# Punch pin grinding fixture: product brief

## Who needs it and why
- Toolrooms grind the tips of small round punches and ejector pins on a surface grinder.
- They need a small hand-cranked fixture that stands on the magnetic chuck and turns the pin under the wheel.
- Volume: 600 a year.

## Work
- Pins of 0.5 to 10 mm diameter, the stock range, from 12 mm long. Pins longer than the fixture must also fit.
- Ground tip concentric with the pin's own outside within 0.005 mm.
- The thickest pin turns at least once per crank turn.
- The overhang repeats through a batch, over the whole diameter range.
- Taper can be corrected by 5 minutes of arc either way, without shims.

## Loads and handling
- Light cuts: 10 N down, 5 mm in front of the support, with 3 N of drag, on pins of 3 mm and over. Thinner pins get lighter cuts.
- Releasing a pin takes one hand, at 30 N or less. The fixture must not tip, even with the magnet off.
- Someone will crank against a jam: 20 N at the grip must not break anything.

## Size and mass
- Foot no larger than 85 x 85 mm, to share a small chuck.
- Everything within 160 x 160 x 160 mm in use.
- At most 3.5 kg, for lifting with one hand.

## Environment and service
- Grinding grit and coolant mist; no electricity.
- Wearing parts that turn come from catalogues. ISO metric threads, hex keys.

## Cost
- Works cost at most €380.
- Dedicated tooling at most €6,000 in all.

**Design reasoning**

## Turning a pin that has no centres

The tip must run true to the pin's outside, so I locate on that outside.

| Option | At the brief's limits | Verdict |
|---|---|---|
| Collet spindle | One collet per 0.5 mm is 20 collets, and collet run-out adds to the error | Loses on accuracy and cost |
| Fixed vee, pin driven from above | The pin slides on both faces, in grit | Loses on wear |
| Two driven rollers and a sprung bearing | Any size from 0.5 to 10 mm, rolling contact | Chosen |

Both rollers turn the same way, so their facing surfaces move in opposite directions and must not touch. The gap is 0.1 mm, which a 0.5 mm pin cannot fall through.

## Rollers as close as their bearings allow

The spindles run in 8 x 16 x 5 mm sealed bearings, 22.5 mm apart, with 6.5 mm of steel between the seats. The rollers are therefore 22.4 mm. An 8 x 22 mm bearing would leave 0.5 mm between seats.

A 0.5 mm pin sits only 2.1 mm above the roller axes. The 15 N clamp then wedges the rollers apart with 15/(2 × 0.186) = 40 N each at the normal preload, about 26 mm in front of the front bearing. A bare 8 mm spindle would give about 0.008 mm there from bending between its bearings. I clamp a 12 mm spacer tube between the inner rings. While clamped, it stiffens the span (12/8)⁴ = 5 times and brings this down to about 0.002 mm.

A plain roller would stop the 13 mm pressure bearing before it reached pins under about 2.9 mm. Each roller therefore has three 2 mm lands with grooves between them, and the bearing sinks into a groove.

## Clamping without tipping the fixture

A lever carries the bearing 29.5 mm from its pivot. The spring acts 8.5 mm behind the pivot at about 10.3 N/mm, compressed 7.3 mm: 75 × 8.5/29.5 = 22 N on a 3.5 mm pin.

- **Cut:** on a 3 mm pin the clamp holds 20.7 × 3.95 = 82 N mm about the front land. The cut lifts with 10 × 5.3 = 53 N mm.
- **Drive:** with a friction coefficient of 0.15, the rollers pull a 3.5 mm pin with 6.7 N. The worst case is a 10 mm pin with the lever level, at 4.5 N.
- **Thumb:** 22 N opens the lever at full preload. On a foot 75 mm wide, tipping would need about 30 N × 37 mm / 36 mm = 31 N at the middle of the thumb hollow, but only 30 × 37/48 = 23 N at its outer end. A thumb can push past that at the lever's stop, so the foot reaches 10 mm further towards the lever: 31 × 45/38 = 37 N at the outer end.

The bearing travels 16 mm. The bracket slides in an upright T-slot, so the lever can be levelled on thick pins. With no pin in, a lug stops the bearing 0.56 mm below its position on a 0.5 mm pin, before anything touches the rollers.

## A drive that leaves the vee open

| Option | Result |
|---|---|
| One belt round both rollers | Its top run, 9.5 mm above the axes, cuts through a 10 mm pin |
| Gears | An idler and a gear train to reach the crank, at fixed centres |
| One toothed belt per roller | Nothing crosses the vee; chosen |

The crank sits 35.4 mm below the rollers. The same distance out to the left, it would make the fixture about 172 mm wide. The 57 mm handwheel clears the chuck by 24 mm and stays below any pin passing through.

Pinions of 20 teeth drive pulleys of 30, so a 10 mm pin turns 20/30 × 22.4/10 = 1.5 times per crank turn. At slip on a 3.5 mm pin, each belt pulls about 4 N. An eccentric sleeve round the crankshaft tensions the short belt. A jockey bearing then tensions the long one by itself.

## Taper: a base that bends

A hinge pin would bring play, so a 0.4 mm slit divides the base into two leaves joined at the rear. Two screws push them apart and one pulls them together. Five minutes of arc is 0.00145 × 48.5 = 0.07 mm at the screws, or 32° of an M5 turn. The body is screwed to the upper leaf only.

## Stopping both thick and thin pins

A rear finger has a step for pins of 3 to 10 mm. A thin toe in front of it reaches down between the lands for pins of 0.5 to 2.5 mm. At the front, a blade on a sliding post sets overhangs of 2.5 to 8.5 mm and swings away before grinding.

## Making 600 a year on a small tooling budget

A cast body would need a pattern, and its bores, slots and threads would still be machined. The tooling limit favours bar, plate and standard toothed bar.

| Pieces | Material | Process and what it asks |
|---|---|---|
| Base, body, bracket, stop arm | Steel C45 | Milled; base wire-slit and ground; slots wider than the cutter |
| Rollers | Tool steel O1 | Turned, hardened to 60–62 HRC, ground; centres and undercuts |
| Collars, spacers, eccentric sleeve, handle axle, post | Free-cutting steel 11SMnPb30 | Turned |
| Crankshaft | Steel C45 | Turned, ground |
| Pulleys, pinions | Aluminium 6061-T6 | Cut from toothed bar and turned, pinion bores broached; one tooth section |
| Handwheel, handle | Aluminium 6061-T6 | Turned |
| Lever, jockey arm, blade | Steel C45 | Laser-cut plate; one thickness each |
| Belt flanges, belt cover | Steel DC01 | Laser-cut 0.8 mm sheet; cover folded |
| Bearing axle, stop rod | Alloy steel 42CrMo4 | Turned; axle ground |
| Stop finger | Spring steel | Laser-cut, edge ground |
| Lever spring | Spring steel | Coiled |
| Pivot pin | Phosphor bronze | Turned, ground |

Bought: 688-2RS P5, 695-ZZ and 625-ZZ bearings, MXL belts of 60 and 67 teeth, wave springs, snap rings, dowels, T-nut, clip, shim, washers, nuts and screws.

## Assembly, from the spindles outwards

1. Fit the snap rings and front bearings. Dowel and screw the base to the body, then add the tilt screws.
2. Insert the rollers with their front collars. From the rear add spacers, wave springs, bearings, rear collars, pulleys and nuts.
3. Fit the crank unit, pinions, belts and flanges. Set the sleeve, then the jockey. Screw on the belt cover, then fit the handwheel and grip.
4. Give the roller lands a last light grind in their own bearings.
5. Fit the clamp unit, pressure bearing, stop arm, rear stop, post and blade.

## Check against the brief

| Target | Verdict |
|---|---|
| Pins 0.5–10 mm, from 12 mm long, long ones through | Met: a 12 mm pin with 5 mm out has 7 mm on the rollers, and the second land starts at 6.5 mm; a 10 mm pin passes the belts with 1.1 mm to spare. For long pins the rear stop arm comes off |
| Concentric within 0.005 mm | To be tested; rollers are to run within 0.003 mm |
| One pin turn per crank turn | Met: 1.5 at 10 mm |
| Repeated overhang, all diameters | Missed in part: between 2.5 and 3 mm the rear stop is sure only on square-ended pins. The blade covers overhangs up to 8.5 mm. A second finger with a taller toe must close this gap; its height is to be worked out and tried on chamfered pins, as the lever, with no pin in, comes down to 0.5 mm above the present toe |
| Taper ±5 minutes | To be tested |
| Cut of 10 N, 3 N drag | At the normal preload, holding met by the moments above; drive to be tested, 4.5 N expected at worst |
| Thumb 30 N or less, no tipping | Met: 22 N at the thumb, and no tipping up to 37 N |
| 20 N at a jammed crank | Missed: if one roller jams, its belt sees 20 × 21/6.5 = 65 N against the 20 N it may pull, and should jump teeth. The handwheel needs a clutch that slips below 20 × 6.5 = 130 N mm; its kind and size are to be worked out |
| Foot 85 x 85 mm | Met: 85 x 75 mm |
| 160 mm each way | Missed in one position: the blade drawn fully out to the left makes it 166 wide, so the blade's slot must start 7 mm further from its square end, for 159. Otherwise met: 136 wide with the blade swung to the right, 153 deep with the post drawn right out and the rear stop just leaving its arm, 138 high with the bracket raised for a 10 mm pin and the lever open |
| 3.5 kg | Met: 3.2 kg |
| Grit and mist | To be tested; sealed spindle bearings behind close collars |
| Catalogue wearing parts, ISO threads, hex keys | Missed in part: bearings, belts and screws comply, but the rollers, pulleys and pinions are made to drawing, the sleeve needs a hook spanner and the spindle nuts an 8 mm spanner. Socket screws, size to be worked out, must replace the nuts. Question for the buyer: may the other parts stay, with a hook spanner supplied? |
| €380, €6,000 tooling | Not costed: works cost and tooling have to be worked out before release; bar, plate, toothed bar and two identical spindle pulleys serve it |

One trade-off I accept, and two hazards that stay open:
- The wall between vee and bearing seats is only 1.4 mm, so the seats are bored last.
- The tilt screws must stay under a quarter turn, or the lower leaf may bend for good. They need a stop that limits their turn, still to be designed.
- The rear stop's screw needs only a nip, because more can kink the thin toe. A pad under the screw must spread its load; its size is to be worked out.

## Pinched fingers and missing pieces

Bare belts could pinch a finger even at hand speed, so a folded sheet cover encloses them and repeats the body's vee. Only the belts' backs lie open there, as a 10 mm pin passes 1.1 mm from them. To reset the short belt, the handwheel and the cover come off first.

The model that follows lacks the second stop finger, the handwheel's clutch, the spindles' socket screws, the blade's shorter slot, the tilt screws' stop and the rear stop's pad. All six hold up release.

design.py (build123d, millimetres) builds the pieces and their assembly, and ends with product, the parts list, where each made piece names the folder of its shop programs. Its other words: bodies: what moves as one, the first standing still; joins: how the copies of a body hold; joints: a tree, each at 0 in the pose drawn; after: joints that move first; holds_by: the pair that keeps a setting, or hand, or load; flexible: thin and springy; stops: copies that meet at the end of a range; couples: gears, screws, belts and cables; springs: their two ends; order: each copy with the way it comes from, and how far; show: about six seconds of the product at work; comes_out: pulls right out; prop: only held or worked on; yearly: how many are made in a year; spec: the ratings, loads, sizes and flows of such a product; turn: leaves its place by turning; tolerances: datums, sizes and fits that matter, by piece. Part 1 of 2:

FILE: design.py
"""Hand-cranked punch pin grinding fixture. x = 0 is the work's axis, y = 0 the body's front face, z = 0 the chuck."""
from math import acos, cos, degrees, pi, radians, sin, sqrt, tan

from build123d import *


EDGE, BREAK = 0.5, 0.3  # chamfers on large and on small pieces
PRESS, PLAY, SLIP = 0.015, 0.04, 0.03  # on the diameter: press fit, running fit, oversize reamer for hubs
LOW = (Align.CENTER, Align.CENTER, Align.MIN)
HIGH = (Align.CENTER, Align.CENTER, Align.MAX)

# Base, about the centre of its 75 mm square; two screws push its leaves apart and one pulls, to set the taper
BASE_W, BASE_H, BASE_X, BASE_Y = 75, 19, 10, 10.5
BASE_MORE = 10  # beyond the square, towards the lever, so that a thumb cannot tip the fixture
SLIT_Z, HINGE_Y, HINGE_D = 6.5, 25.5, 2
SLIT_W = 0.4
WINDOW_H, WINDOW_Y0, WINDOW_Y1 = 3, -27.2, -16.3
TILT_Y, PUSH_X = -23, 29
FOOT_SCREWS = [(x, y) for x in (-17.5, 17.5) for y in (0, 18)]
FOOT_BORE_D, FOOT_SEAT = 9.5, 12.5
DOWELS, DOWEL_D, DOWEL_L, DOWEL_IN = [(x, 9) for x in (-27.5, 27.5)], 4, 10, 6  # keep the rollers square to the base

# Body, heights from its underside
BODY_X0, BODY_X1, BODY_L, BODY_H, BEVEL = -25, 47.5, 43, 79.5, 7.3
CHANNEL_X, CHANNEL_W, CHANNEL_Y = 24.75, 20, 4.5  # the bracket lies in it with 0.25 of room a side
VEE_DEPTH, RELIEF_W, RELIEF_DEPTH = 8.5, 3.5, 10  # the vee is kept shallow, for 1.4 of wall at the bearing seats
T_X, T_NECK, T_LIP, T_W, T_H = 38.5, 6, 6, 11, 5  # DIN 650 T-slot 6
SIDE_UP, POST_LOCK_Y, SLEEVE_LOCK_Y, LOCK_SINK_D = 33.6, 10, 38, 6.2
FOOT_TAP, ARM_TAP, JOCKEY_TAP = 12, 10, 8  # thread depths

# Rollers and spindles: 0.1 between the lands, for pins of 0.5 to 10
# The nut clamps collars, inner rings, spacer and pulley into one stiff shaft; the lands get a last light grind in their own
# bearings, which is not listed
ROLLER_D, ROLLER_X, ROLLER_UP, ROLLER_Y = 22.4, 11.25, 69, -28
GROOVES, GROOVE_D = [(2, 4.5), (8.5, 6.5)], 13  # start and width
HEAD_L, NECK_D, ROOT_R, CENTRE_D, CENTRE_PILOT, CENTRE_DEPTH = 17, 17, 1, 4.2, 2, 4.5
TOMMY_D, TOMMY_AT, TOMMY_DEPTH = 3, 21.5, 6  # a bar in the neck holds the spindle while its nut is turned
JOURNAL_D, BEARING_D, BEARING_W, INNER_D = 8, 16, 5, 10.6  # 688-2RS
WAVE_D, WAVE_W, WAVE_T, WAVE_GAP = 15.8, 1.45, 0.25, 1.7  # a wave spring loads the rear outer ring with 40 N
SNAP_D, SNAP_W, SNAP_T, SNAP_GROOVE = 16.6, 1.75, 1.2, 1.3  # SB 16 snap rings seat the front bearing and the wave spring
SNAP_FRONT, SNAP_REAR = BEARING_W + SNAP_T, BODY_L - BEARING_W - WAVE_GAP - SNAP_T  # the grooves' inner walls
SPACER_D, SPACER_L = 12, BODY_L - 2 * BEARING_W
COLLAR_D, FRONT_COLLAR_L, REAR_COLLAR_L, BOSS_L = 20, 2.5, 4, 0.4
FLAT_DEPTH, FLAT_L, UNDERCUT_D = 0.5, 10, 7.6
SEAT_D, TAIL_D, TAIL_L, M5_RELIEF_D, M5_RELIEF_L, M5_LEAD = 6, 5, 10, 3.7, 1.5, 0.6
NECK_END = -ROLLER_Y - FRONT_COLLAR_L
ROLLER_Z = BASE_H + ROLLER_UP

# Drive: MXL belts of 60 and 67 teeth, 3/16 inch wide (ISO 5296), on pulleys cut from toothed bar (ISO 5294)
# The pin slips on the lands at 7 N, which is 4 N in each belt; such a belt may pull 20 N
PITCH, PITCH_OFFSET, BELT_W, BELT_BACK, BELT_TOOTH = 2.032, 0.254, 4.8, 0.65, 0.5
GAP_W, GAP_DEPTH, GAP_FLANK, TIP_R = 0.84, 0.69, 20, 0.13  # the MXL groove
PULLEY_TEETH, CRANK_TEETH = 30, 20
PULLEY_D, PINION_D = (n * PITCH / pi - 2 * PITCH_OFFSET for n in (PULLEY_TEETH, CRANK_TEETH))
PULLEY_L, PULLEY_FACE, PULLEY_HUB_D, PULLEY_LOCK = 12, 6, 13, 9  # the left one is fitted hub first
PULLEY_Y = BODY_L + REAR_COLLAR_L
PULLEY_END = PULLEY_Y + PULLEY_L
SEAT_START, TAIL_START, ROLLER_FLAT = (y - ROLLER_Y for y in (PULLEY_Y - 0.5, PULLEY_END - 1.8, PULLEY_Y + PULLEY_L / 2))
SLEEVE_X, SLEEVE_D, SLEEVE_L, ECCENTRIC = -9.5, 21, 21, 0.9  # turned to tension the short belt
SLEEVE_FLANGE_D, SLEEVE_FLANGE_L, NOTCHES, NOTCH_W, NOTCH_DEPTH = 27, 3, 6, 4, 2.5  # for a DIN 1810 A 25-28 hook spanner
SLEEVE_HOLE, SLEEVE_RELIEF_D, SLEEVE_RELIEF_L, SLEEVE_BORE_L = 9, 13.5, 0.5, 21.5
LOCK_GROOVE_D, LOCK_GROOVE_W = 20, 5  # the set screw bears here, on the thick wall between the seats
SLEEVE_Y = BODY_L + SLEEVE_FLANGE_L - SLEEVE_L
CRANK_X, CRANK_Z, CRANK_ANGLE = SLEEVE_X - ECCENTRIC, BASE_H + SIDE_UP, 150
CLIP_D, CLIP_W, CLIP_END, CLIP_FLOAT = 6, 0.75, 2.5, 0.1  # DIN 6799 6
FLANGE_D, FLANGE_T, FLANGE_HOLE, PINION_L, CRANK_UNDERCUT = 16, 0.8, 8.2, 5.4, 1.1  # each belt runs between two flanges, the middle one shared
SHAFT_Y = SLEEVE_Y - CLIP_FLOAT - CLIP_END
SHAFT_BOSS = SLEEVE_Y + SLEEVE_L - SHAFT_Y
PINION_START = SHAFT_BOSS + BOSS_L + FLANGE_T
TRACKS = [PINION_START + n * (PINION_L + FLANGE_T) for n in (0, 1)]
WHEEL_START = TRACKS[1] + PINION_L + FLANGE_T

# Jockey: a 625-ZZ on a clamped arm tensions the long belt by itself; 5 degrees either way is 0.8 of belt
JOCKEY_X, JOCKEY_UP, JOCKEY_ARM, JOCKEY_ANGLE = 26, 50, 18, 195
JOCKEY_ARM_W, JOCKEY_ARM_T, SHIM_T, WASHER_T = 11, 4, 0.5, 1
JOCKEY_D, JOCKEY_W, JOCKEY_INNER_D = 16, 5, 8.5

# Belt cover, folded from sheet, heights and end inside it; two ears are screwed to the body's sides
COVER_T, COVER_Z0, COVER_Z1, COVER_END = 0.8, 17, 80, PULLEY_END + 0.6
COVER_L = COVER_END + COVER_T - BODY_L - EDGE
COVER_NOTCH, COVER_EAR, COVER_SCREW_Y, COVER_SCREW_UP, COVER_TAP = 4, 14, 38, 52, 12
COVER_SHAFT_D, COVER_NUT_D = 25, 12  # the handwheel hides the first hole; the spindle nuts turn in the others

# Handwheel and handle, lengths from the hub's front face
WHEEL_D, WHEEL_FACE, WHEEL_RIM, BLEND_D, HUB_D, WHEEL_L = 57, 2.5, 7, 36, 19, 18
WHEEL_LOCK, HUB_FILLET = 14, 1
HANDLE_R, HANDLE_D, HANDLE_L, HANDLE_FILLET = 21, 12, 24, 1
STUD_D, STUD_L, STUD_HOLE, STUD_FOOT_D, STUD_FOOT_L = 7, 19.5, 5.2, 11, 1  # a bush that an M5 screw clamps to the rim
HANDLE_BORE, HANDLE_RECESS_D, HANDLE_FLOAT = STUD_D + 0.2, 9.5, 0.3
HANDLE_RECESS_L = STUD_FOOT_L + HANDLE_L - STUD_L + HANDLE_FLOAT

# Work and pressure bearing (695-ZZ)
WORK_D, WORK_L = 3.5, 98
WORK_Z = ROLLER_Z + sqrt(((ROLLER_D + WORK_D) / 2) ** 2 - ROLLER_X**2)
IDLER_D, IDLER_BORE, IDLER_W, IDLER_INNER_D = 13, 5, 4, 7.6
IDLER_Y, IDLER_Z = ROLLER_Y + GROOVES[0][0] + (GROOVES[0][1] - IDLER_W) / 2, WORK_Z + (WORK_D + IDLER_D) / 2
AXLE_D, AXLE_L, AXLE_SEAT_D = 4.5, 34, IDLER_BORE + 0.008  # m5 seat; the shank passes 0.6 over the lands with a 0.5 pin in

# Lever and bracket, about the pivot; the bracket is raised for thick pins
PIVOT_D, PIVOT_X, NOSE_UP, NOSE_W, NOSE_R, NOSE_TOP = 6, 29.5, 1, 8, 3.5, 10
PIVOT_Z = IDLER_Z - NOSE_UP
LEVER_T, LEVER_Y = 7.8, -4.6
LEVER_SHUT, LEVER_OPEN = -12.4, 20  # the pin stops it at 0; with none in, its lug meets the bracket and nothing touches the rollers
LUG_X, LUG, HEEL = 2, (-5, -12), (-16, -8.5)  # the lever's two stop faces, where they meet the bracket
LUG_PLACE = 0.03  # lug and its stop face to the pivot, plus or minus, so that the thinnest pin is still clamped
SEAT_Z, SPRING_X = 4.5, 8.5
BRACKET_X0, BRACKET_X1, BRACKET_TOP, BRACKET_BOTTOM, BRACKET_L = -4.5, 15, 4.8, -28.7, 20.5
FORK_W, FORK_FLOOR, LUG_FLOOR = LEVER_T + 0.1, -9, -12.5
TAB_X, TAB_Z, TAB_T = T_X - PIVOT_X, -38.7, 3
TAB_R = BRACKET_X1 - TAB_X
TONGUE_H, TONGUE_FOOT, TONGUE_TOP = 3, TAB_Z + 5.05, -11.5  # guides the bracket in the T-slot and keeps its nut square
LEDGE_X, LEDGE_Z = TAB_X - (T_NECK - PLAY) / 2, BASE_H + BODY_H - PIVOT_Z  # rests on the body at the lowest setting
FORK_Y = LEVER_Y - CHANNEL_Y
PIVOT_L, PIVOT_GRIP, PIVOT_TIGHT_D = 20, 7, PIVOT_D + PRESS  # pressed into the front cheek
SPRING_D, SPRING_WIRE, SPRING_COILS, SPRING_FREE = 7.6, 1.3, 11, 32.5  # 22 N on the work, 12 to 21 N at the thumb
POCKET_D, PRESSURE_D, PRESSURE_L, PRESSURE_TAP = 8.5, 10, 8, 10.5  # the thread ends before the spring can go solid
SPRING_FOOT = BRACKET_BOTTOM + PRESSURE_L
SPRING_L = SEAT_Z - SPRING_FOOT

# Rear stop, about the rod's axis and the finger's step: pins of 3 and over pass above the toe and meet the step
# Thinner ones meet the toe, whose ground edge reaches down between the lands and forward under the lever
STOP_Y, ROD_Z, ROD_D, ROD_START, ROD_L = 19, ROLLER_Z + 8, 3.5, 10, 37
FINGER_T, FINGER_H, FINGER_LAP, FINGER_PLAY = 1, 5.85, 6, 0.05
STEP_L, SADDLE_DEPTH = 4.5, 2  # the rod's screw bears in a saddle behind the step
TOE_L, TOE_H, FINGER_LAND, FINGER_BEVEL = 28.5, 2.15, 0.2, 12  # 0.15 clear of each land
ROD_SLOT_W, ROD_SLOT_L, ROD_HOLE = FINGER_T + 2 * FINGER_PLAY, FINGER_LAP + 0.6, ROD_D + 0.1
ARM_Y, ARM_W, ARM_T, ARM_END, ARM_NOSE = 26.5, 10, 3.5, 44, 4
KEEL_W, KEEL_TOP, KEEL_BOTTOM, ARM_FILLET = 2.4, -4.2, -6.9, 3.2  # carries the finger against the rod's screw
ROD_SCREW_L, ROD_TAP, ROD_CORE_D, ROD_CORE_L = 12, 10.5, 3.3, 11.6  # the hole is blind, so that the keel backs the toe
ARM_SCREW_X, ARM_SLOT, SLOT_W = 26.5, (25, 38), 6.4
ARM_UNDER = BASE_H + BODY_H - ROD_Z
ARM_TOP = ARM_UNDER + ARM_T

# Post and blade
POST_X, POST_D, POST_OUT = -2, 10, 31
POST_L, POST_BORE_L, POST_TAP, POST_FLAT, POST_FLAT_L = 50, 19.5, 11, POST_OUT + POST_LOCK_Y + 2.5, 11
BLADE_L, BLADE_W, BLADE_T, BLADE_TIP, BLADE_TAPER = 77, 12.5, 2.8, 1.8, 23
BLADE_SLOT, BLADE_AT, BLADE_ANGLE = (9.5, 32.5), 27, 35  # from the square end


def round_step(d, z0, z1, mode=Mode.ADD):
    with Locations((0, 0, z0)):
        Cylinder(d / 2, z1 - z0, align=LOW, mode=mode)


def bore(at, way, d, depth):
    with Locations(Plane(at, z_dir=way)):
        Cylinder(d / 2, depth, align=LOW, mode=Mode.SUBTRACT)


def rims(piece, d, *heights):
    """The circular edges of diameter d at these heights."""
    circles = piece.edges().filter_by(GeomType.CIRCLE)
    return [e for e in circles if abs(2 * e.radius - d) < 0.01 and any(abs(e.arc_center.Z - z) < 0.01 for z in heights)]


def set_screw_flat(d, z, length):
    with Locations((FLAT_DEPTH - d / 2, 0, z)):
        Box(d, d, length, align=(Align.MAX, Align.CENTER, Align.CENTER), mode=Mode.SUBTRACT)


def toothed_section(d, teeth):
    with BuildSketch() as section:
        Circle(d / 2)
        mouth = GAP_W / 2 + GAP_DEPTH * tan(radians(GAP_FLANK))
        with PolarLocations(d / 2, teeth):
            Polygon((-GAP_DEPTH, -GAP_W / 2), (0, -mouth), (0, mouth), (-GAP_DEPTH, GAP_W / 2), align=None, mode=Mode.SUBTRACT)
        fillet([v for v in section.vertices() if Vector(v).length > d / 2 - 0.01], TIP_R)
    return section.sketch


def slit_outline():
    """The slit and its window in y and z, from the front face back to the hinge hole."""
    half = [(-BASE_W / 2 - 1, SLIT_W), (WINDOW_Y0 + 0.8, SLIT_W), (WINDOW_Y0, WINDOW_H), (WINDOW_Y1, WINDOW_H),
            (WINDOW_Y1 + 2, SLIT_W), (HINGE_Y, SLIT_W)]
    return [(y, SLIT_Z - h / 2) for y, h in half] + [(y, SLIT_Z + h / 2) for y, h in reversed(half)]


def make_base():
    with BuildPart() as base:
        with Locations((BASE_MORE / 2, 0)):
            Box(BASE_W + BASE_MORE, BASE_W, BASE_H, align=LOW)
        chamfer(base.edges().filter_by(Axis.Z), 2 * EDGE)
        chamfer(base.edges().filter_by(Plane.XY), EDGE)
        with BuildSketch(Plane.YZ):
            Polygon(*slit_outline(), align=None)
            with Locations((HINGE_Y, SLIT_Z)):
                Circle(HINGE_D / 2)
        extrude(amount=BASE_W, both=True, mode=Mode.SUBTRACT)
        for x in (-PUSH_X, PUSH_X):
            bore((x, TILT_Y, SLIT_Z), (0, 0, 1), 5, BASE_H)
        bore((0, TILT_Y, SLIT_Z), (0, 0, 1), 4.5, BASE_H)
        bore((0, TILT_Y, 0), (0, 0, 1), 4, SLIT_Z)
        with Locations(Plane.YX), Locations(*[(y, x) for x, y in FOOT_SCREWS]):
            CounterBoreHole(5.5 / 2, FOOT_BORE_D / 2, FOOT_SEAT)
        for x, y in DOWELS:
            bore((x, y, BASE_H), (0, 0, -1), DOWEL_D, DOWEL_IN + 1)
    return base.part


def make_body():
    with BuildPart() as body:
        with BuildSketch(Plane.XZ):
            Polygon((BODY_X0, 0), (BODY_X1, 0), (BODY_X1, BODY_H), (VEE_DEPTH, BODY_H), (0, BODY_H - VEE_DEPTH),
                    (-VEE_DEPTH, BODY_H), (BODY_X0 + BEVEL, BODY_H), (BODY_X0, BODY_H - BEVEL), align=None)
            with Locations((0, BODY_H)):
                Rectangle(RELIEF_W, 2 * RELIEF_DEPTH, mode=Mode.SUBTRACT)
        extrude(amount=-BODY_L)
        with BuildSketch():
            with Locations((CHANNEL_X, 0)):
                Rectangle(CHANNEL_W, CHANNEL_Y, align=Align.MIN)
            with Locations((T_X, CHANNEL_Y + T_LIP / 2)):
                Rectangle(T_NECK, T_LIP)
            with Locations((T_X, CHANNEL_Y + T_LIP + T_H / 2)):
                Rectangle(T_W, T_H)
        extrude(amount=BODY_H, mode=Mode.SUBTRACT)
        uprights = body.edges().filter_by(Axis.Z)
        chamfer([e for e in uprights if e.center().X in (BODY_X0, BODY_X1) or (e.center().X, e.center().Y) == (CHANNEL_X, 0)], EDGE)
        for x in (-ROLLER_X, ROLLER_X):
            bore((x, 0, ROLLER_UP), (0, 1, 0), BEARING_D, BODY_L)
            bore((x, SNAP_FRONT, ROLLER_UP), (0, -1, 0), SNAP_D, SNAP_GROOVE)
            bore((x, SNAP_REAR, ROLLER_UP), (0, 1, 0), SNAP_D, SNAP_GROOVE)
        bore((JOCKEY_X, BODY_L, JOCKEY_UP), (0, -1, 0), 5, JOCKEY_TAP)
        bore((SLEEVE_X, BODY_L, SIDE_UP), (0, -1, 0), SLEEVE_D, SLEEVE_BORE_L)
        bore((POST_X, 0, SIDE_UP), (0, 1, 0), POST_D, POST_BORE_L)
        for y, x in ((POST_LOCK_Y, POST_X), (SLEEVE_LOCK_Y, SLEEVE_X)):
            with Locations(Plane((BODY_X0, y, SIDE_UP), z_dir=(-1, 0, 0))):
                CounterSinkHole(5 / 2, LOCK_SINK_D / 2, x - BODY_X0, 90)
        bore((ARM_SCREW_X, ARM_Y, BODY_H), (0, 0, -1), 6, ARM_TAP)
        for x, way in ((BODY_X0, 1), (BODY_X1, -1)):
            bore((x, COVER_SCREW_Y, COVER_SCREW_UP), (way, 0, 0), 5, COVER_TAP)
        for x, y in FOOT_SCREWS:
            bore((x + BASE_X, y + BASE_Y, 0), (0, 0, 1), 5, FOOT_TAP)
        for x, y in DOWELS:
            bore((x + BASE_X, y + BASE_Y, 0), (0, 0, 1), DOWEL_D + SLIP, DOWEL_L - DOWEL_IN + 1)
    return body.part


def make_roller():
    end = TAIL_START + TAIL_L
    with BuildPart() as roller:
        round_step(ROLLER_D, 0, HEAD_L)
        for start, width in GROOVES:
            round_step(ROLLER_D, start, start + width, Mode.SUBTRACT)
            round_step(GROOVE_D, start, start + width)
        round_step(NECK_D, HEAD_L, NECK_END)
        round_step(JOURNAL_D, NECK_END, SEAT_START)
        round_step(SEAT_D, SEAT_START, TAIL_START)
        round_step(M5_RELIEF_D, TAIL_START, end)
        round_step(TAIL_D, TAIL_START + M5_RELIEF_L, end)
        walls = [z for start, width in GROOVES for z in (start, start + width)]
        fillet(rims(roller, NECK_D, HEAD_L) + rims(roller, GROOVE_D, *walls), ROOT_R)
        chamfer(rims(roller, ROLLER_D, 0, HEAD_L) + rims(roller, JOURNAL_D, SEAT_START), BREAK)
        chamfer(rims(roller, TAIL_D, end), M5_LEAD)
        with Locations((0, 0, NECK_END + ROOT_R)):
            Torus(UNDERCUT_D / 2 + ROOT_R, ROOT_R, mode=Mode.SUBTRACT)
        set_screw_flat(SEAT_D, ROLLER_FLAT, FLAT_L)
        bore((NECK_D / 2, 0, TOMMY_AT), (-1, 0, 0), TOMMY_D, TOMMY_DEPTH)
        with Locations(Plane.YX):
            CounterSinkHole(CENTRE_PILOT / 2, CENTRE_D / 2, CENTRE_DEPTH, 60)
    return roller.part


def stepped_ring(length):
    with BuildPart() as ring:
        round_step(COLLAR_D, BOSS_L, length)
        round_step(INNER_D, 0, BOSS_L)  # bears on the inner ring only
        chamfer(rims(ring, COLLAR_D, BOSS_L), BREAK)
        Hole((JOURNAL_D + SLIP) / 2)
    return ring.part


def make_collar():
    return stepped_ring(FRONT_COLLAR_L)


def make_rear_collar():
    return stepped_ring(REAR_COLLAR_L)


def make_spindle_spacer():
    with BuildPart() as tube:
        round_step(INNER_D, 0, SPACER_L)
        round_step(SPACER_D, BOSS_L, SPACER_L - BOSS_L)
        Hole((JOURNAL_D + SLIP) / 2)
    return tube.part


def make_spindle_pulley():
    with BuildPart() as pulley:
        extrude(toothed_section(PULLEY_D, PULLEY_TEETH), PULLEY_FACE)
        round_step(PULLEY_HUB_D, PULLEY_FACE, PULLEY_L)
        Hole((SEAT_D + SLIP) / 2)
        bore((0, 0, PULLEY_LOCK), (-1, 0, 0), 3, PULLEY_HUB_D)
    return pulley.part


def pinion_bore():
    with BuildSketch() as hole:
        Circle((JOURNAL_D + PLAY) / 2)
        split(bisect_by=Plane.YZ.offset(FLAT_DEPTH - (JOURNAL_D + PLAY) / 2))
    return hole.sketch


def make_crank_pinion():
    with BuildPart() as pinion:
        extrude(toothed_section(PINION_D, CRANK_TEETH), PINION_L)
        extrude(pinion_bore(), PINION_L, mode=Mode.SUBTRACT)
    return pinion.part


def flange_outline():
    with BuildSketch() as outline:
        Circle(FLANGE_D / 2)
        Circle(FLANGE_HOLE / 2, mode=Mode.SUBTRACT)
    return outline.sketch


def make_belt_flange():
    with BuildPart() as flange:
        extrude(flange_outline(), FLANGE_T)
    return flange.part


def cover_block(out):
    """The room inside the belt cover, or its outside when out is the sheet's thickness."""
    with BuildPart() as block:
        with Locations(((BODY_X0 + BODY_X1) / 2, COVER_END + out, (COVER_Z0 + COVER_Z1) / 2)):
            Box(BODY_X1 - BODY_X0 + 2 * out, COVER_L, COVER_Z1 - COVER_Z0 + 2 * out,
                align=(Align.CENTER, Align.MAX, Align.CENTER))
        fillet(block.edges().group_by(Axis.Y)[-1], COVER_T + out)
    return block.part


def make_belt_cover():
    """Drawn where it sits on the body, whose vee it repeats."""
    outside, room = cover_block(COVER_T), cover_block(0)
    corners = [(x, COVER_END, z) for x in (BODY_X0 - COVER_T, BODY_X1 + COVER_T) for z in (COVER_Z0 - COVER_T, COVER_Z1 + COVER_T)]
    with BuildPart() as cover:
        add(outside)
        add(room, mode=Mode.SUBTRACT)
        with Locations(*corners):
            Box(COVER_NOTCH, 2 * COVER_L, COVER_NOTCH, mode=Mode.SUBTRACT)
        with Locations(*[(x, COVER_SCREW_Y, COVER_SCREW_UP) for x in (BODY_X0 - COVER_T / 2, BODY_X1 + COVER_T / 2)]):
            Box(COVER_T, COVER_EAR, COVER_EAR)
        with BuildSketch(Plane.XZ):
            Polygon((0, BODY_H - VEE_DEPTH), (VEE_DEPTH, BODY_H), (VEE_DEPTH, 2 * BODY_H), (-VEE_DEPTH, 2 * BODY_H),
                    (-VEE_DEPTH, BODY_H), align=None)
            with Locations((0, BODY_H)):
                Rectangle(RELIEF_W, 2 * RELIEF_DEPTH)
        extrude(amount=-2 * BODY_L, mode=Mode.SUBTRACT)
        bore((SLEEVE_X, BODY_L, SIDE_UP), (0, 1, 0), COVER_SHAFT_D, BODY_L)
        for x in (-ROLLER_X, ROLLER_X):
            bore((x, BODY_L, ROLLER_UP), (0, 1, 0), COVER_NUT_D, BODY_L)
        bore((BODY_X0 - 1, COVER_SCREW_Y, COVER_SCREW_UP), (1, 0, 0), 5.5, BODY_X1 - BODY_X0 + 2)
    return cover.part


def make_sleeve():
    shoulder, groove = SLEEVE_L - SLEEVE_FLANGE_L, SLEEVE_LOCK_Y - SLEEVE_Y - LOCK_GROOVE_W / 2
    with BuildPart() as sleeve:
        round_step(SLEEVE_D - PLAY, 0, shoulder)
        chamfer(rims(sleeve, SLEEVE_D - PLAY, 0), EDGE)
        round_step(SLEEVE_D, groove, groove + LOCK_GROOVE_W, Mode.SUBTRACT)
        round_step(LOCK_GROOVE_D, groove, groove + LOCK_GROOVE_W)
        with BuildSketch(Plane.XY.offset(shoulder)):
            Circle(SLEEVE_FLANGE_D / 2)
            with PolarLocations(SLEEVE_FLANGE_D / 2, NOTCHES):
                RectangleRounded(2 * NOTCH_DEPTH, NOTCH_W, 1, mode=Mode.SUBTRACT)
        extrude(amount=SLEEVE_FLANGE_L)
        for z, way in ((0, 1), (SLEEVE_L, -1)):
            for d, depth in ((BEARING_D, BEARING_W), (SLEEVE_RELIEF_D, BEARING_W + SLEEVE_RELIEF_L)):
                bore((-ECCENTRIC, 0, z), (0, 0, way), d, depth)
        with Locations((-ECCENTRIC, 0)):
            Hole(SLEEVE_HOLE / 2)
    return sleeve.part


def make_crank_shaft():
    end = WHEEL_START + WHEEL_L
    with BuildPart() as shaft:
        round_step(JOURNAL_D, 0, end)
        chamfer(rims(shaft, JOURNAL_D, 0, end), BREAK)
        round_step(INNER_D, SHAFT_BOSS, PINION_START)
        round_step(FLANGE_D, SHAFT_BOSS + BOSS_L, PINION_START)
        round_step(JOURNAL_D, CLIP_END - CLIP_W, CLIP_END, Mode.SUBTRACT)
        round_step(CLIP_D, CLIP_END - CLIP_W, CLIP_END)
        round_step(JOURNAL_D, PINION_START, PINION_START + CRANK_UNDERCUT, Mode.SUBTRACT)
        round_step(UNDERCUT_D, PINION_START, PINION_START + CRANK_UNDERCUT)
        set_screw_flat(JOURNAL_D, (PINION_START + end) / 2, end - PINION_START)  # drives both pinions
    return shaft.part


def jockey_arm_outline():
    with BuildSketch() as outline:
        SlotCenterPoint((JOCKEY_ARM / 2, 0), (0, 0), JOCKEY_ARM_W)
        Circle(5.5 / 2, mode=Mode.SUBTRACT)
    return outline.sketch


def make_jockey_arm():
    with BuildPart() as arm:
        extrude(jockey_arm_outline(), JOCKEY_ARM_T)
        bore((JOCKEY_ARM, 0, 0), (0, 0, 1), 5, JOCKEY_ARM_T)
    return arm.part


def make_handwheel():
    with BuildPart() as wheel:
        with BuildSketch(Plane.XZ):
            with BuildLine():
                Polyline((FLANGE_D / 2, 0), (0, 0), (0, WHEEL_L), (HUB_D / 2, WHEEL_L), (HUB_D / 2, WHEEL_FACE + WHEEL_RIM),
                         (WHEEL_D / 2, WHEEL_FACE + WHEEL_RIM), (WHEEL_D / 2, WHEEL_FACE), (BLEND_D / 2, WHEEL_FACE))
                TangentArc((BLEND_D / 2, WHEEL_FACE), (FLANGE_D / 2, 0), tangent=(-1, 0))
            make_face()
        revolve(axis=Axis.Z)
        chamfer(rims(wheel, WHEEL_D, WHEEL_FACE, WHEEL_FACE + WHEEL_RIM) + rims(wheel, HUB_D, WHEEL_L), EDGE)
        fillet(rims(wheel, HUB_D, WHEEL_FACE + WHEEL_RIM), HUB_FILLET)
        Hole((JOURNAL_D + SLIP) / 2)
        bore((HANDLE_R, 0, 0), (0, 0, 1), 5, WHEEL_L)
        bore((0, 0, WHEEL_LOCK), (-1, 0, 0), 4, HUB_D)
    return wheel.part


def make_handle():
    with BuildPart() as handle:
        round_step(HANDLE_D, 0, HANDLE_L)
        fillet(rims(handle, HANDLE_D, HANDLE_L), HANDLE_FILLET)
        with Locations((0, 0, HANDLE_L)):
            CounterBoreHole(HANDLE_BORE / 2, HANDLE_RECESS_D / 2, HANDLE_RECESS_L)
    return handle.part


def make_handle_axle():
    with BuildPart() as bush:
        round_step(STUD_D, 0, STUD_L)
        round_step(STUD_FOOT_D, 0, STUD_FOOT_L)
        Hole(STUD_HOLE / 2)
    return bush.part


def bracket_outline():
    with BuildSketch() as outline:
        Polygon((BRACKET_X0, BRACKET_BOTTOM), (TAB_X - TAB_R, BRACKET_BOTTOM), (TAB_X - TAB_R, TAB_Z), (BRACKET_X1, TAB_Z),
                (BRACKET_X1, BRACKET_TOP), (BRACKET_X0, BRACKET_TOP), align=None)
        chamfer(outline.vertices().group_by(Axis.Y)[-1], EDGE)
        fillet(outline.vertices().group_by(Axis.Y)[1].sort_by(Axis.X)[-1], 6.5)
        with Locations((TAB_X, TAB_Z)):
            Circle(TAB_R)
    return outline.sketch


def make_bracket():
    """y = 0 is the face that slides on the body."""
    width = BRACKET_X1 - BRACKET_X0
    with BuildPart() as bracket:
        extrude(Plane.XZ * bracket_outline(), BRACKET_L, dir=(0, -1, 0))
        with Locations((0, -TAB_T, BRACKET_BOTTOM)):
            Box(2 * width, BRACKET_L, width, align=(Align.CENTER, Align.MAX, Align.MAX), mode=Mode.SUBTRACT)
        chamfer(bracket.edges().filter_by(Axis.Z).group_by(Axis.Y)[0], EDGE)
        with BuildSketch(Plane.XZ):
            add(bracket_outline())
            with Locations((LEDGE_X, LEDGE_Z)):
                Rectangle(width, width, align=Align.MIN, mode=Mode.INTERSECT)
        extrude(amount=-TONGUE_H)
        with Locations((TAB_X, TONGUE_H / 2, TONGUE_FOOT)):
            Box(T_NECK - PLAY, TONGUE_H, TONGUE_TOP - TONGUE_FOOT, align=LOW)
        with Locations((0, FORK_Y, FORK_FLOOR)):
            Box(2 * width, FORK_W, width * 2, align=LOW, mode=Mode.SUBTRACT)
        with BuildSketch(Plane.YZ.offset(LUG_X)):
            SlotCenterPoint((FORK_Y, FORK_FLOOR), (FORK_Y, LUG_FLOOR), FORK_W)
        extrude(amount=-width, mode=Mode.SUBTRACT)
        with Locations(Plane.XZ.offset(BRACKET_L)):
            CounterSinkHole(PIVOT_D / 2, PIVOT_D / 2 + BREAK, BRACKET_L, 90)
        bore((TAB_X, 0, TAB_Z), (0, -1, 0), 5.5, TAB_T)
        bore((SPRING_X, FORK_Y, BRACKET_BOTTOM), (0, 0, 1), POCKET_D, FORK_FLOOR - BRACKET_BOTTOM + 1)
        bore((SPRING_X, FORK_Y, BRACKET_BOTTOM), (0, 0, 1), PRESSURE_D, PRESSURE_TAP)
    return bracket.part


def lever_outline(stock=0):
    """stock: left on the lug's face."""
    left, right, nose = -PIVOT_X - NOSE_W / 2, -PIVOT_X + NOSE_W / 2, (NOSE_R - PIVOT_X, NOSE_UP)
    heel = [Vector(BRACKET_X1, z).rotate(Axis.Z, LEVER_OPEN) for z in HEEL]
    lug = [Vector(LUG_X + stock, z).rotate(Axis.Z, LEVER_SHUT) for z in LUG]
    with BuildSketch() as outline:
        with BuildLine():
            Polyline((left, NOSE_UP), (left, NOSE_TOP), (right, NOSE_TOP), (1, 11.5), (41.5, 7))
            RadiusArc((41.5, 7), (66, 0.5), -22)  # thumb hollow
            Polyline((66, 0.5), (67, -2.5), (56.5, -5.5))
            RadiusArc((56.5, -5.5), heel[0], -40)
            Polyline(*heel, (SPRING_X + 4, SEAT_Z), (SPRING_X - 4, SEAT_Z), (4.3, -1), (3.5, -3.5), *lug, (-4, -11.5),
                     (-4, -2.5))  # heel, spring seat and lug
            RadiusArc((-4, -2.5), nose, -15.5)  # arch over the roller
            ThreePointArc(nose, (-PIVOT_X, NOSE_UP - NOSE_R), (left, NOSE_UP))
        make_face()
    return outline.sketch


def make_lever():
    with BuildPart() as lever:
        extrude(lever_outline(), LEVER_T / 2, both=True)
        Hole(PIVOT_D / 2)
        with Locations((-PIVOT_X, NOSE_UP)):
            Hole(AXLE_D / 2)
        bore((-PIVOT_X, NOSE_UP, 0), (0, 1, 0), 4, NOSE_TOP)
    return lever.part


def make_pivot_pin():
    with BuildPart() as pin:
        round_step(PIVOT_TIGHT_D, 0, PIVOT_GRIP)
        round_step(PIVOT_D - PLAY, 0, PIVOT_L)
        chamfer(rims(pin, PIVOT_D - PLAY, PIVOT_L), BREAK)
    return pin.part


def make_spring():
    with BuildPart() as spring:
        round_step(SPRING_D, 0, SPRING_L)
        Hole(SPRING_D / 2 - SPRING_WIRE)
    return spring.part


def make_bearing_axle():
    with BuildPart() as axle:
        round_step(AXLE_SEAT_D, 0, IDLER_W)
        round_step(AXLE_D - PLAY, IDLER_W, AXLE_L)
        chamfer(rims(axle, AXLE_SEAT_D, 0) + rims(axle, AXLE_D - PLAY, AXLE_L), BREAK)
    return axle.part


def finger_section(play=0):
    """Across the finger, from the rod's axis down to the ground edge."""
    shoulder = (FINGER_T - FINGER_LAND) / 2 / tan(radians(FINGER_BEVEL)) - FINGER_H
    half = [(FINGER_LAND / 2 + play, -FINGER_H - play), (FINGER_T / 2 + play, shoulder), (FINGER_T / 2 + play, 0)]
    return half + [(-x, z) for x, z in reversed(half)]


def finger_outline():
    end, toe = ROD_START + FINGER_LAP, TOE_H - FINGER_H
    with BuildSketch() as outline:
        Polygon((-TOE_L, -FINGER_H), (end, -FINGER_H), (end, 0), (0, 0), (0, toe), (-TOE_L, toe), align=None)
        with Locations(((STEP_L + ROD_START) / 2, 0)):
            RectangleRounded(ROD_START - STEP_L, 2 * SADDLE_DEPTH, FINGER_T / 2, mode=Mode.SUBTRACT)
    return outline.sketch


def make_stop_finger():
    with BuildPart() as finger:
        extrude(finger_outline(), FINGER_T / 2, both=True)
        with BuildSketch(Plane.ZY):
            Polygon(*finger_section(), align=None)
        extrude(amount=TOE_L, both=True, mode=Mode.INTERSECT)
    return finger.part


def arm_outline():
    side = [(KEEL_W / 2, KEEL_BOTTOM), (KEEL_W / 2, KEEL_TOP), (ARM_NOSE, KEEL_TOP + ARM_NOSE - KEEL_W / 2)]
    with BuildSketch() as outline:
        Polygon(*[(-x, z) for x, z in reversed(side)], *side, (ARM_NOSE, ARM_UNDER), (ARM_END, ARM_UNDER), (ARM_END, ARM_TOP),
                (-ARM_NOSE, ARM_TOP), align=None)
        hollows = [(-KEEL_W / 2, KEEL_TOP), (KEEL_W / 2, KEEL_TOP), (ARM_NOSE, ARM_UNDER)]
        fillet([outline.vertices().sort_by_distance(at)[0] for at in hollows], ARM_FILLET)
    return outline.sketch


def make_stop_arm():
    with BuildPart() as arm:
        extrude(Plane.XZ * arm_outline(), ARM_W / 2, both=True)
        with BuildSketch():
            SlotCenterPoint((sum(ARM_SLOT) / 2, 0), (ARM_SLOT[0], 0), SLOT_W)
        extrude(amount=ARM_TOP, mode=Mode.SUBTRACT)
        with BuildSketch(Plane.XZ):
            Circle(ROD_HOLE / 2)
            Polygon(*finger_section(FINGER_PLAY), align=None)
        extrude(amount=ARM_W, both=True, mode=Mode.SUBTRACT)
        with Locations((0, 0, ARM_TOP)):
            CounterSinkHole(4 / 2, 4 / 2 + BREAK, ROD_TAP, 90)
            Hole(ROD_CORE_D / 2, ROD_CORE_L)
    return arm.part


def make_stop_rod():
    with BuildPart() as rod:
        round_step(ROD_D, 0, ROD_L)
        chamfer(rims(rod, ROD_D, 0, ROD_L), BREAK)
        with BuildSketch(Plane.XZ):  # the finger is soldered into this slot
            SlotOverall(2 * ROD_SLOT_L, ROD_SLOT_W, rotation=90)
        extrude(amount=-ROD_D, mode=Mode.SUBTRACT)
    return rod.part


def make_post():
    with BuildPart() as post:
        round_step(POST_D - PLAY, 0, POST_L)
        chamfer(rims(post, POST_D - PLAY, 0, POST_L), BREAK)
        round_step(6, 0, POST_TAP, Mode.SUBTRACT)
        set_screw_flat(POST_D, POST_FLAT, POST_FLAT_L)
    return post.part


def blade_outline():
    with BuildSketch() as outline:
        half = BLADE_W / 2
        Polygon((0, -half), (BLADE_L - BLADE_TAPER, -half), (BLADE_L, half - BLADE_TIP), (BLADE_L, half), (0, half), align=None)
        fillet(outline.vertices(), 0.6)
        SlotCenterPoint((sum(BLADE_SLOT) / 2, 0), (BLADE_SLOT[0], 0), SLOT_W, mode=Mode.SUBTRACT)
    return outline.sketch


def make_blade():
    with BuildPart() as blade:
        extrude(blade_outline(), BLADE_T)
    return blade.part


# Bought parts

def make_belt(*others):
    """Round the crank's pinion and other wheels (centre, radius; negative on its back); teeth on the free runs only"""
    wheels = [(Vector(at.X, at.Z), r) for at, r in [(Vector(CRANK_X, 0, CRANK_Z), PINION_D / 2), *others]]
    with BuildPart() as belt:
        with BuildSketch(Plane.XZ):
            for back, mode in ((BELT_BACK, Mode.ADD), (0, Mode.SUBTRACT)):
                runs = []
                for (a, ra), (b, rb) in zip(wheels, wheels[1:] + wheels[:1]):
                    side = (b - a).normalized().rotate(Axis.Z, -degrees(acos((ra - rb) / (b - a).length)))
                    runs.append((a + side * (ra + back), b + side * (rb + back)))
                with BuildLine():
                    for (start, end), (after, _) in zip(runs, runs[1:] + runs[:1]):
                        Line(start, end)
                        TangentArc(end, after, tangent=end - start)
                make_face(mode=mode)
            for start, end in runs:
                pitches = range(2, int((end - start).length / PITCH) - 1)
                with Locations(*[start + (end - start).normalized() * PITCH * n for n in pitches]):
                    Circle(BELT_TOOTH)
        extrude(amount=-BELT_W)
    return belt.part


def make_ring(d, hole, length):
    with BuildPart() as ring:
        round_step(d, 0, length)
        Hole(hole / 2)
    return ring.part


def make_washer():
    return make_ring(10, 5.3, WASHER_T)


def make_inner_ring(d, hole, width):
    with BuildPart() as ring:
        round_step(d, 0, width)
        Hole(hole / 2)
        chamfer(rims(ring, hole, 0, width), BREAK)
    return ring.part


def make_outer_ring(d, inner, width):
    """With its shields or seals; the balls are left out"""
    with BuildPart() as ring:
        round_step(d, 0, width)
        chamfer(rims(ring, d, 0, width), 0.2)
        for z in (0, width - 0.3):
            round_step(d - 2, z, z + 0.3, Mode.SUBTRACT)
        Hole(inner / 2 + 0.05)
    return ring.part


def make_wave_spring():
    """One open turn of three waves, its crests a tenth into each seat."""
    rise = (WAVE_GAP - WAVE_T) / 2 + 0.1
    with BuildPart() as spring:
        for angle in range(5, 360, 10):
            with BuildSketch(Plane.XZ.rotated((0, 0, angle))):
                with Locations(((WAVE_D - WAVE_W) / 2, rise * sin(radians(3 * angle)))):
                    Rectangle(WAVE_W, WAVE_T)
        loft()
    return spring.part


def hex_socket(z, key, depth):
    with BuildSketch(Plane.XY.offset(z)) as socket:
        RegularPolygon(key / 2, 6, major_radius=False)
    extrude(socket.sketch, -depth, mode=Mode.SUBTRACT)


def make_cap_screw(d, length):
    head, key = {4: (7, 3), 5: (8.5, 4), 6: (10, 5)}[d]
    with BuildPart() as screw:
        round_step(head, 0, d)
        round_step(d, -length, 0)
        chamfer(rims(screw, head, d) + rims(screw, d, -length), d / 10)
        hex_socket(d, key, 0.55 * d)
    return screw.part


def make_button_screw():
    with BuildPart() as screw:
        round_step(9.5, 0, 2.75)
        chamfer(rims(screw, 9.5, 2.75), 2.2)
        round_step(5, -12, 0)
        hex_socket(2.75, 3, 1.6)
    return screw.part


def make_set_screw(d, length):
    with BuildPart() as screw:
        round_step(d, -length, 0)
        chamfer(rims(screw, d, -length), min(0.12 * d, 0.6))
        hex_socket(0, d / 2, 0.39 * length)
    return screw.part


def make_lock_nut():
    with BuildPart() as nut:
        with BuildSketch():
            RegularPolygon(8 / 2, 6, major_radius=False)
        extrude(amount=4.7)
        round_step(7.5, 4.7, 6.2)
        Hole(TAIL_D / 2)
    return nut.part


def make_t_nut():
    """DIN 508 M5 x 6; z = 0 is the face that bears on the slot's lips."""
    with BuildPart() as nut:
        Box(10, 10, 4, align=LOW)
        Box(5.7, 10, 4, align=HIGH)
        Hole(5 / 2)
    return nut.part


def make_clip():
    with BuildPart() as clip:
        round_step(12, 0, 0.7)
        Hole(CLIP_D / 2)
        Box(12, 5.3, 2, align=(Align.MIN, Align.CENTER, Align.CENTER), mode=Mode.SUBTRACT)
    return clip.part


def make_snap_ring():
    with BuildPart() as ring:
        round_step(SNAP_D, 0, SNAP_T)
        Hole(SNAP_D / 2 - SNAP_W)
        Box(SNAP_D, 3, SNAP_T, align=(Align.MIN, Align.CENTER, Align.MIN), mode=Mode.SUBTRACT)
    return ring.part


def make_dowel():
    with BuildPart() as dowel:
        round_step(DOWEL_D, 0, DOWEL_L)
        chamfer(rims(dowel, DOWEL_D, 0, DOWEL_L), 0.4)
    return dowel.part


def make_work_pin():
    with BuildPart() as pin:
        round_step(WORK_D, 0, WORK_L)
        chamfer(rims(pin, WORK_D, 0), BREAK)
    return pin.part


def rearward(x, y, z):
    return Location((x, y, z), (-90, 0, 0))


def forward(x, y, z):
    return Location((x, y, z), (90, 0, 0))


def leftward(x, y, z):
    return Location((x, y, z), (0, -90, 0))

SPINDLES = (-ROLLER_X, ROLLER_X)
BEARINGS = [(x, y, ROLLER_Z) for x in SPINDLES for y in (0, BODY_L - BEARING_W)]
BEARINGS += [(CRANK_X, SLEEVE_Y + y, CRANK_Z) for y in (0, SLEEVE_L - BEARING_W)]
SHAFT = rearward(CRANK_X, SHAFT_Y, CRANK_Z) * Rot(0, 0, CRANK_ANGLE)
WHEEL = SHAFT * Pos(0, 0, WHEEL_START)
HANDLE = WHEEL * Pos(HANDLE_R, 0, WHEEL_FACE + WHEEL_RIM)
PULLEYS = [forward(-ROLLER_X, PULLEY_END, ROLLER_Z) * Rot(0, 0, -90), rearward(ROLLER_X, PULLEY_Y, ROLLER_Z) * Rot(0, 0, 90)]
LEFT_WHEEL, RIGHT_WHEEL = ((at.position, PULLEY_D / 2) for at in PULLEYS)
LONG_Y, SHORT_Y = (SHAFT_Y + z + (PINION_L - BELT_W) / 2 for z in TRACKS)
JOCKEY_PIVOT = rearward(JOCKEY_X, BODY_L, BASE_H + JOCKEY_UP) * Rot(0, 0, -JOCKEY_ANGLE)
JOCKEY = JOCKEY_PIVOT * Pos(JOCKEY_ARM, 0, JOCKEY_ARM_T + SHIM_T)
JOCKEY_WASHERS = [JOCKEY * Pos(0, 0, JOCKEY_W), JOCKEY_PIVOT * Pos(0, 0, JOCKEY_ARM_T)]
TILT_AT = BASE_Y + TILT_Y
SPRING_AT = (PIVOT_X + SPRING_X, LEVER_Y)
COVER_SCREWS = [leftward(BODY_X0 - COVER_T, COVER_SCREW_Y, BASE_H + COVER_SCREW_UP),
                Location((BODY_X1 + COVER_T, COVER_SCREW_Y, BASE_H + COVER_SCREW_UP), (0, 90, 0))]

if __name__ == "__main__":
    roller, pulley, pinion = make_roller(), make_spindle_pulley(), make_crank_pinion()
    assembly = Compound(children=[
        Location((BASE_X, BASE_Y, 0)) * make_base(),  # Base-1
        Location((0, 0, BASE_H)) * make_body(),  # Body-1
        *[Location((BASE_X + x, BASE_Y + y, BASE_H - DOWEL_IN)) * make_dowel() for x, y in DOWELS],  # Dowel
        *[Location((BASE_X + x, BASE_Y + y, FOOT_SEAT), (180, 0, 0)) * make_cap_screw(5, 16) for x, y in FOOT_SCREWS],  # Body screw
        *[Location((BASE_X + x, TILT_AT, SLIT_Z - WINDOW_H / 2 + 20)) * make_cap_screw(5, 20) for x in (-PUSH_X, PUSH_X)],  # Push screw
        Location((BASE_X, TILT_AT, BASE_H)) * make_cap_screw(4, 18),  # Pull screw-1
        *[rearward(x, y, ROLLER_Z) * make_snap_ring() for y in (BEARING_W, SNAP_REAR) for x in SPINDLES],  # Snap ring
        *[rearward(x, BEARING_W, ROLLER_Z) * make_spindle_spacer() for x in SPINDLES],  # Spindle spacer
        *[rearward(*at) * make_outer_ring(BEARING_D, INNER_D, BEARING_W) for at in BEARINGS],  # Bearing outer ring
        *[rearward(*at) * make_ring(INNER_D, JOURNAL_D, BEARING_W) for at in BEARINGS],  # Bearing inner ring
        *[rearward(x, ROLLER_Y, ROLLER_Z) * Rot(0, 0, 90) * roller for x in SPINDLES],  # Roller
        *[forward(x, 0, ROLLER_Z) * make_collar() for x in SPINDLES],  # Collar
        *[rearward(x, BODY_L, ROLLER_Z) * make_rear_collar() for x in SPINDLES],  # Rear collar
        *[rearward(x, BODY_L - BEARING_W - WAVE_GAP / 2, ROLLER_Z) * make_wave_spring() for x in SPINDLES],  # Wave spring
        *[at * pulley for at in PULLEYS],  # Spindle pulley
        *[at * leftward(FLAT_DEPTH - SEAT_D / 2 - 4, 0, PULLEY_LOCK) * make_set_screw(3, 4) for at in PULLEYS],  # Pulley screw
        *[rearward(x, PULLEY_END, ROLLER_Z) * make_washer() for x in SPINDLES],  # Spindle washer
        *[rearward(x, PULLEY_END + WASHER_T, ROLLER_Z) * make_lock_nut() for x in SPINDLES],  # Spindle nut
        rearward(SLEEVE_X, SLEEVE_Y, CRANK_Z) * make_sleeve(),  # Eccentric sleeve-1
        leftward(SLEEVE_X - LOCK_GROOVE_D / 2 - 6, SLEEVE_LOCK_Y, CRANK_Z) * make_set_screw(5, 6),  # Sleeve screw-1
        SHAFT * make_crank_shaft(),  # Crank shaft-1
        rearward(CRANK_X, SLEEVE_Y - CLIP_FLOAT - 0.72, CRANK_Z) * make_clip(),  # Crank clip-1
        *[SHAFT * Pos(0, 0, z) * pinion for z in TRACKS],  # Crank pinion
        *[SHAFT * Pos(0, 0, z + PINION_L) * make_belt_flange() for z in TRACKS],  # Belt flange
        Location((0, LONG_Y, 0)) * make_belt((JOCKEY.position, -JOCKEY_D / 2 - BELT_BACK), RIGHT_WHEEL),  # Long belt-1
        Location((0, SHORT_Y, 0)) * make_belt(LEFT_WHEEL),  # Short belt-1
        JOCKEY_PIVOT * make_jockey_arm(),  # Jockey arm-1
        JOCKEY * Pos(0, 0, -SHIM_T) * make_ring(10, 5.1, SHIM_T),  # Jockey shim-1
        JOCKEY * make_ring(JOCKEY_INNER_D, 5, JOCKEY_W),  # Jockey inner ring-1
        JOCKEY * make_outer_ring(JOCKEY_D, JOCKEY_INNER_D, JOCKEY_W),  # Jockey outer ring-1
        *[at * make_washer() for at in JOCKEY_WASHERS],  # Jockey washer
        *[at * Pos(0, 0, WASHER_T) * make_cap_screw(5, 10) for at in JOCKEY_WASHERS],  # Jockey screw
        Location((0, 0, BASE_H)) * make_belt_cover(),  # Belt cover-1
        *[at * make_button_screw() for at in COVER_SCREWS],  # Cover screw
        WHEEL * make_handwheel(),  # Handwheel-1
        WHEEL * leftward(FLAT_DEPTH - JOURNAL_D / 2 - 6, 0, WHEEL_LOCK) * make_set_screw(4, 6),  # Handwheel screw-1
        HANDLE * make_handle_axle(),  # Handle axle-1
        HANDLE * Pos(0, 0, STUD_L) * make_cap_screw(5, 25),  # Handle screw-1
        HANDLE * Pos(0, 0, STUD_FOOT_L + HANDLE_FLOAT / 2) * make_handle(),  # Handle-1
        Location((PIVOT_X, CHANNEL_Y, PIVOT_Z)) * make_bracket(),  # Bracket-1
        rearward(T_X, CHANNEL_Y + T_LIP, PIVOT_Z + TAB_Z) * make_t_nut(),  # T-nut-1
        forward(T_X, CHANNEL_Y - TAB_T, PIVOT_Z + TAB_Z) * make_button_screw(),  # Bracket screw-1
        Location((*SPRING_AT, PIVOT_Z + BRACKET_BOTTOM), (180, 0, 0)) * make_set_screw(PRESSURE_D, PRESSURE_L),  # Pressure screw-1
        Location((*SPRING_AT, PIVOT_Z + SPRING_FOOT)) * make_spring(),  # Lever spring-1
        forward(PIVOT_X, LEVER_Y, PIVOT_Z) * make_lever(),  # Lever-1
        rearward(PIVOT_X, CHANNEL_Y - BRACKET_L, PIVOT_Z) * make_pivot_pin(),  # Pivot pin-1
        rearward(0, IDLER_Y, IDLER_Z) * make_bearing_axle(),  # Bearing axle-1
        rearward(0, IDLER_Y, IDLER_Z) * make_inner_ring(IDLER_INNER_D, IDLER_BORE, IDLER_W),  # Pressure bearing inner ring-1
        rearward(0, IDLER_Y, IDLER_Z) * make_outer_ring(IDLER_D, IDLER_INNER_D, IDLER_W),  # Pressure bearing outer ring-1
        Location((0, LEVER_Y, IDLER_Z + (AXLE_D - PLAY) / 2 + 10)) * make_cap_screw(4, 10),  # Axle screw-1
        Location((0, ARM_Y, ROD_Z)) * make_stop_arm(),  # Stop arm-1
        Location((ARM_SCREW_X, ARM_Y, BASE_H + BODY_H + ARM_T)) * make_cap_screw(6, 12),  # Clamp screw-1
        rearward(0, STOP_Y + ROD_START, ROD_Z) * make_stop_rod(),  # Stop rod-1
        Location((0, STOP_Y, ROD_Z), (90, 90, 0)) * make_stop_finger(),  # Stop finger-1
        Location((0, ARM_Y, ROD_Z - SADDLE_DEPTH + ROD_SCREW_L)) * make_cap_screw(4, ROD_SCREW_L),  # Rod screw-1
        rearward(POST_X, -POST_OUT, CRANK_Z) * make_post(),  # Post-1
        leftward(POST_X - POST_D / 2 + FLAT_DEPTH - 16, POST_LOCK_Y, CRANK_Z) * make_set_screw(5, 16),  # Post screw-1
        forward(POST_X, -POST_OUT, CRANK_Z) * Rot(0, 0, BLADE_ANGLE) * Pos(-BLADE_AT, 0) * make_blade(),  # Blade-1
        forward(POST_X, -POST_OUT - BLADE_T, CRANK_Z) * make_cap_screw(6, 12),  # Clamp screw-2
        rearward(0, STOP_Y - WORK_L, WORK_Z) * make_work_pin(),  # Work pin-1
    ])

BLACK, BRIGHT, BLACK_ALUMINIUM = "blackened steel", "steel", "black anodised"
TOOL_STEEL, BRONZE = "tool steel O1", "phosphor bronze"  # O1 is SKS3
SPRING_STEEL, SHEET_STEEL, BEARING_STEEL = "spring steel", "steel DC01", "bearing steel 100Cr6"
C45, ALLOY_STEEL, FREE_CUTTING, ALUMINIUM = "steel C45", "alloy steel 42CrMo4", "free-cutting steel 11SMnPb30", "aluminium 6061-T6"
X, Y, Z = [1, 0, 0], [0, 1, 0], [0, 0, 1]
WORK_TURN = 720 * CRANK_TEETH / PULLEY_TEETH * ROLLER_D / WORK_D  # degrees for two turns of the crank
WORK_OUT = {"work.slide": -50}
LEFT, FRONT, BELOW = [-1, 0, 0], [0, -1, 0], [0, 0, -1]


def made(folder, material, finish):
    return {"folder": folder, "material": material, "finish": finish}


def thread(male, d, pitch, x, z0, z1):
    return {"threads": [{"male": male, "d": d, "pitch": pitch, "from": [x, 0, z0], "to": [x, 0, z1]}]}


def hinge(body, on, at):
    return {"name": body, "type": "hinge", "on": on, "moves": body, "at": at, "axis": Y}


def put(way, travel, *copies):
    return {"put": list(copies), "from": way, "travel": travel}


def bearings(*numbers):
    return [f"Bearing {ring} ring-{n}" for n in numbers for ring in ("outer", "inner")]


def both(name):
    return [f"{name}-1", f"{name}-2"]


def spindle(n):
    names = ("Roller", "Collar", "Spindle spacer", "Rear collar", "Spindle pulley", "Pulley screw", "Spindle washer", "Spindle nut")
    return [f"{name}-{n}" for name in names] + [f"Bearing inner ring-{2 * n - k}" for k in (1, 0)]


product = {
    "name": "Punch pin grinding fixture",
    "yearly": 600,
    "pieces": {
        "Base": made("base", C45, BRIGHT),
        "Body": made("body", C45, BLACK),
        "Roller": made("roller", TOOL_STEEL, BRIGHT) | thread(True, TAIL_D, 0.8, 0, TAIL_START + M5_RELIEF_L, TAIL_START + TAIL_L),
        "Collar": made("collar", FREE_CUTTING, BRIGHT),
        "Rear collar": made("rear_collar", FREE_CUTTING, BRIGHT),
        "Spindle spacer": made("spindle_spacer", FREE_CUTTING, BRIGHT),
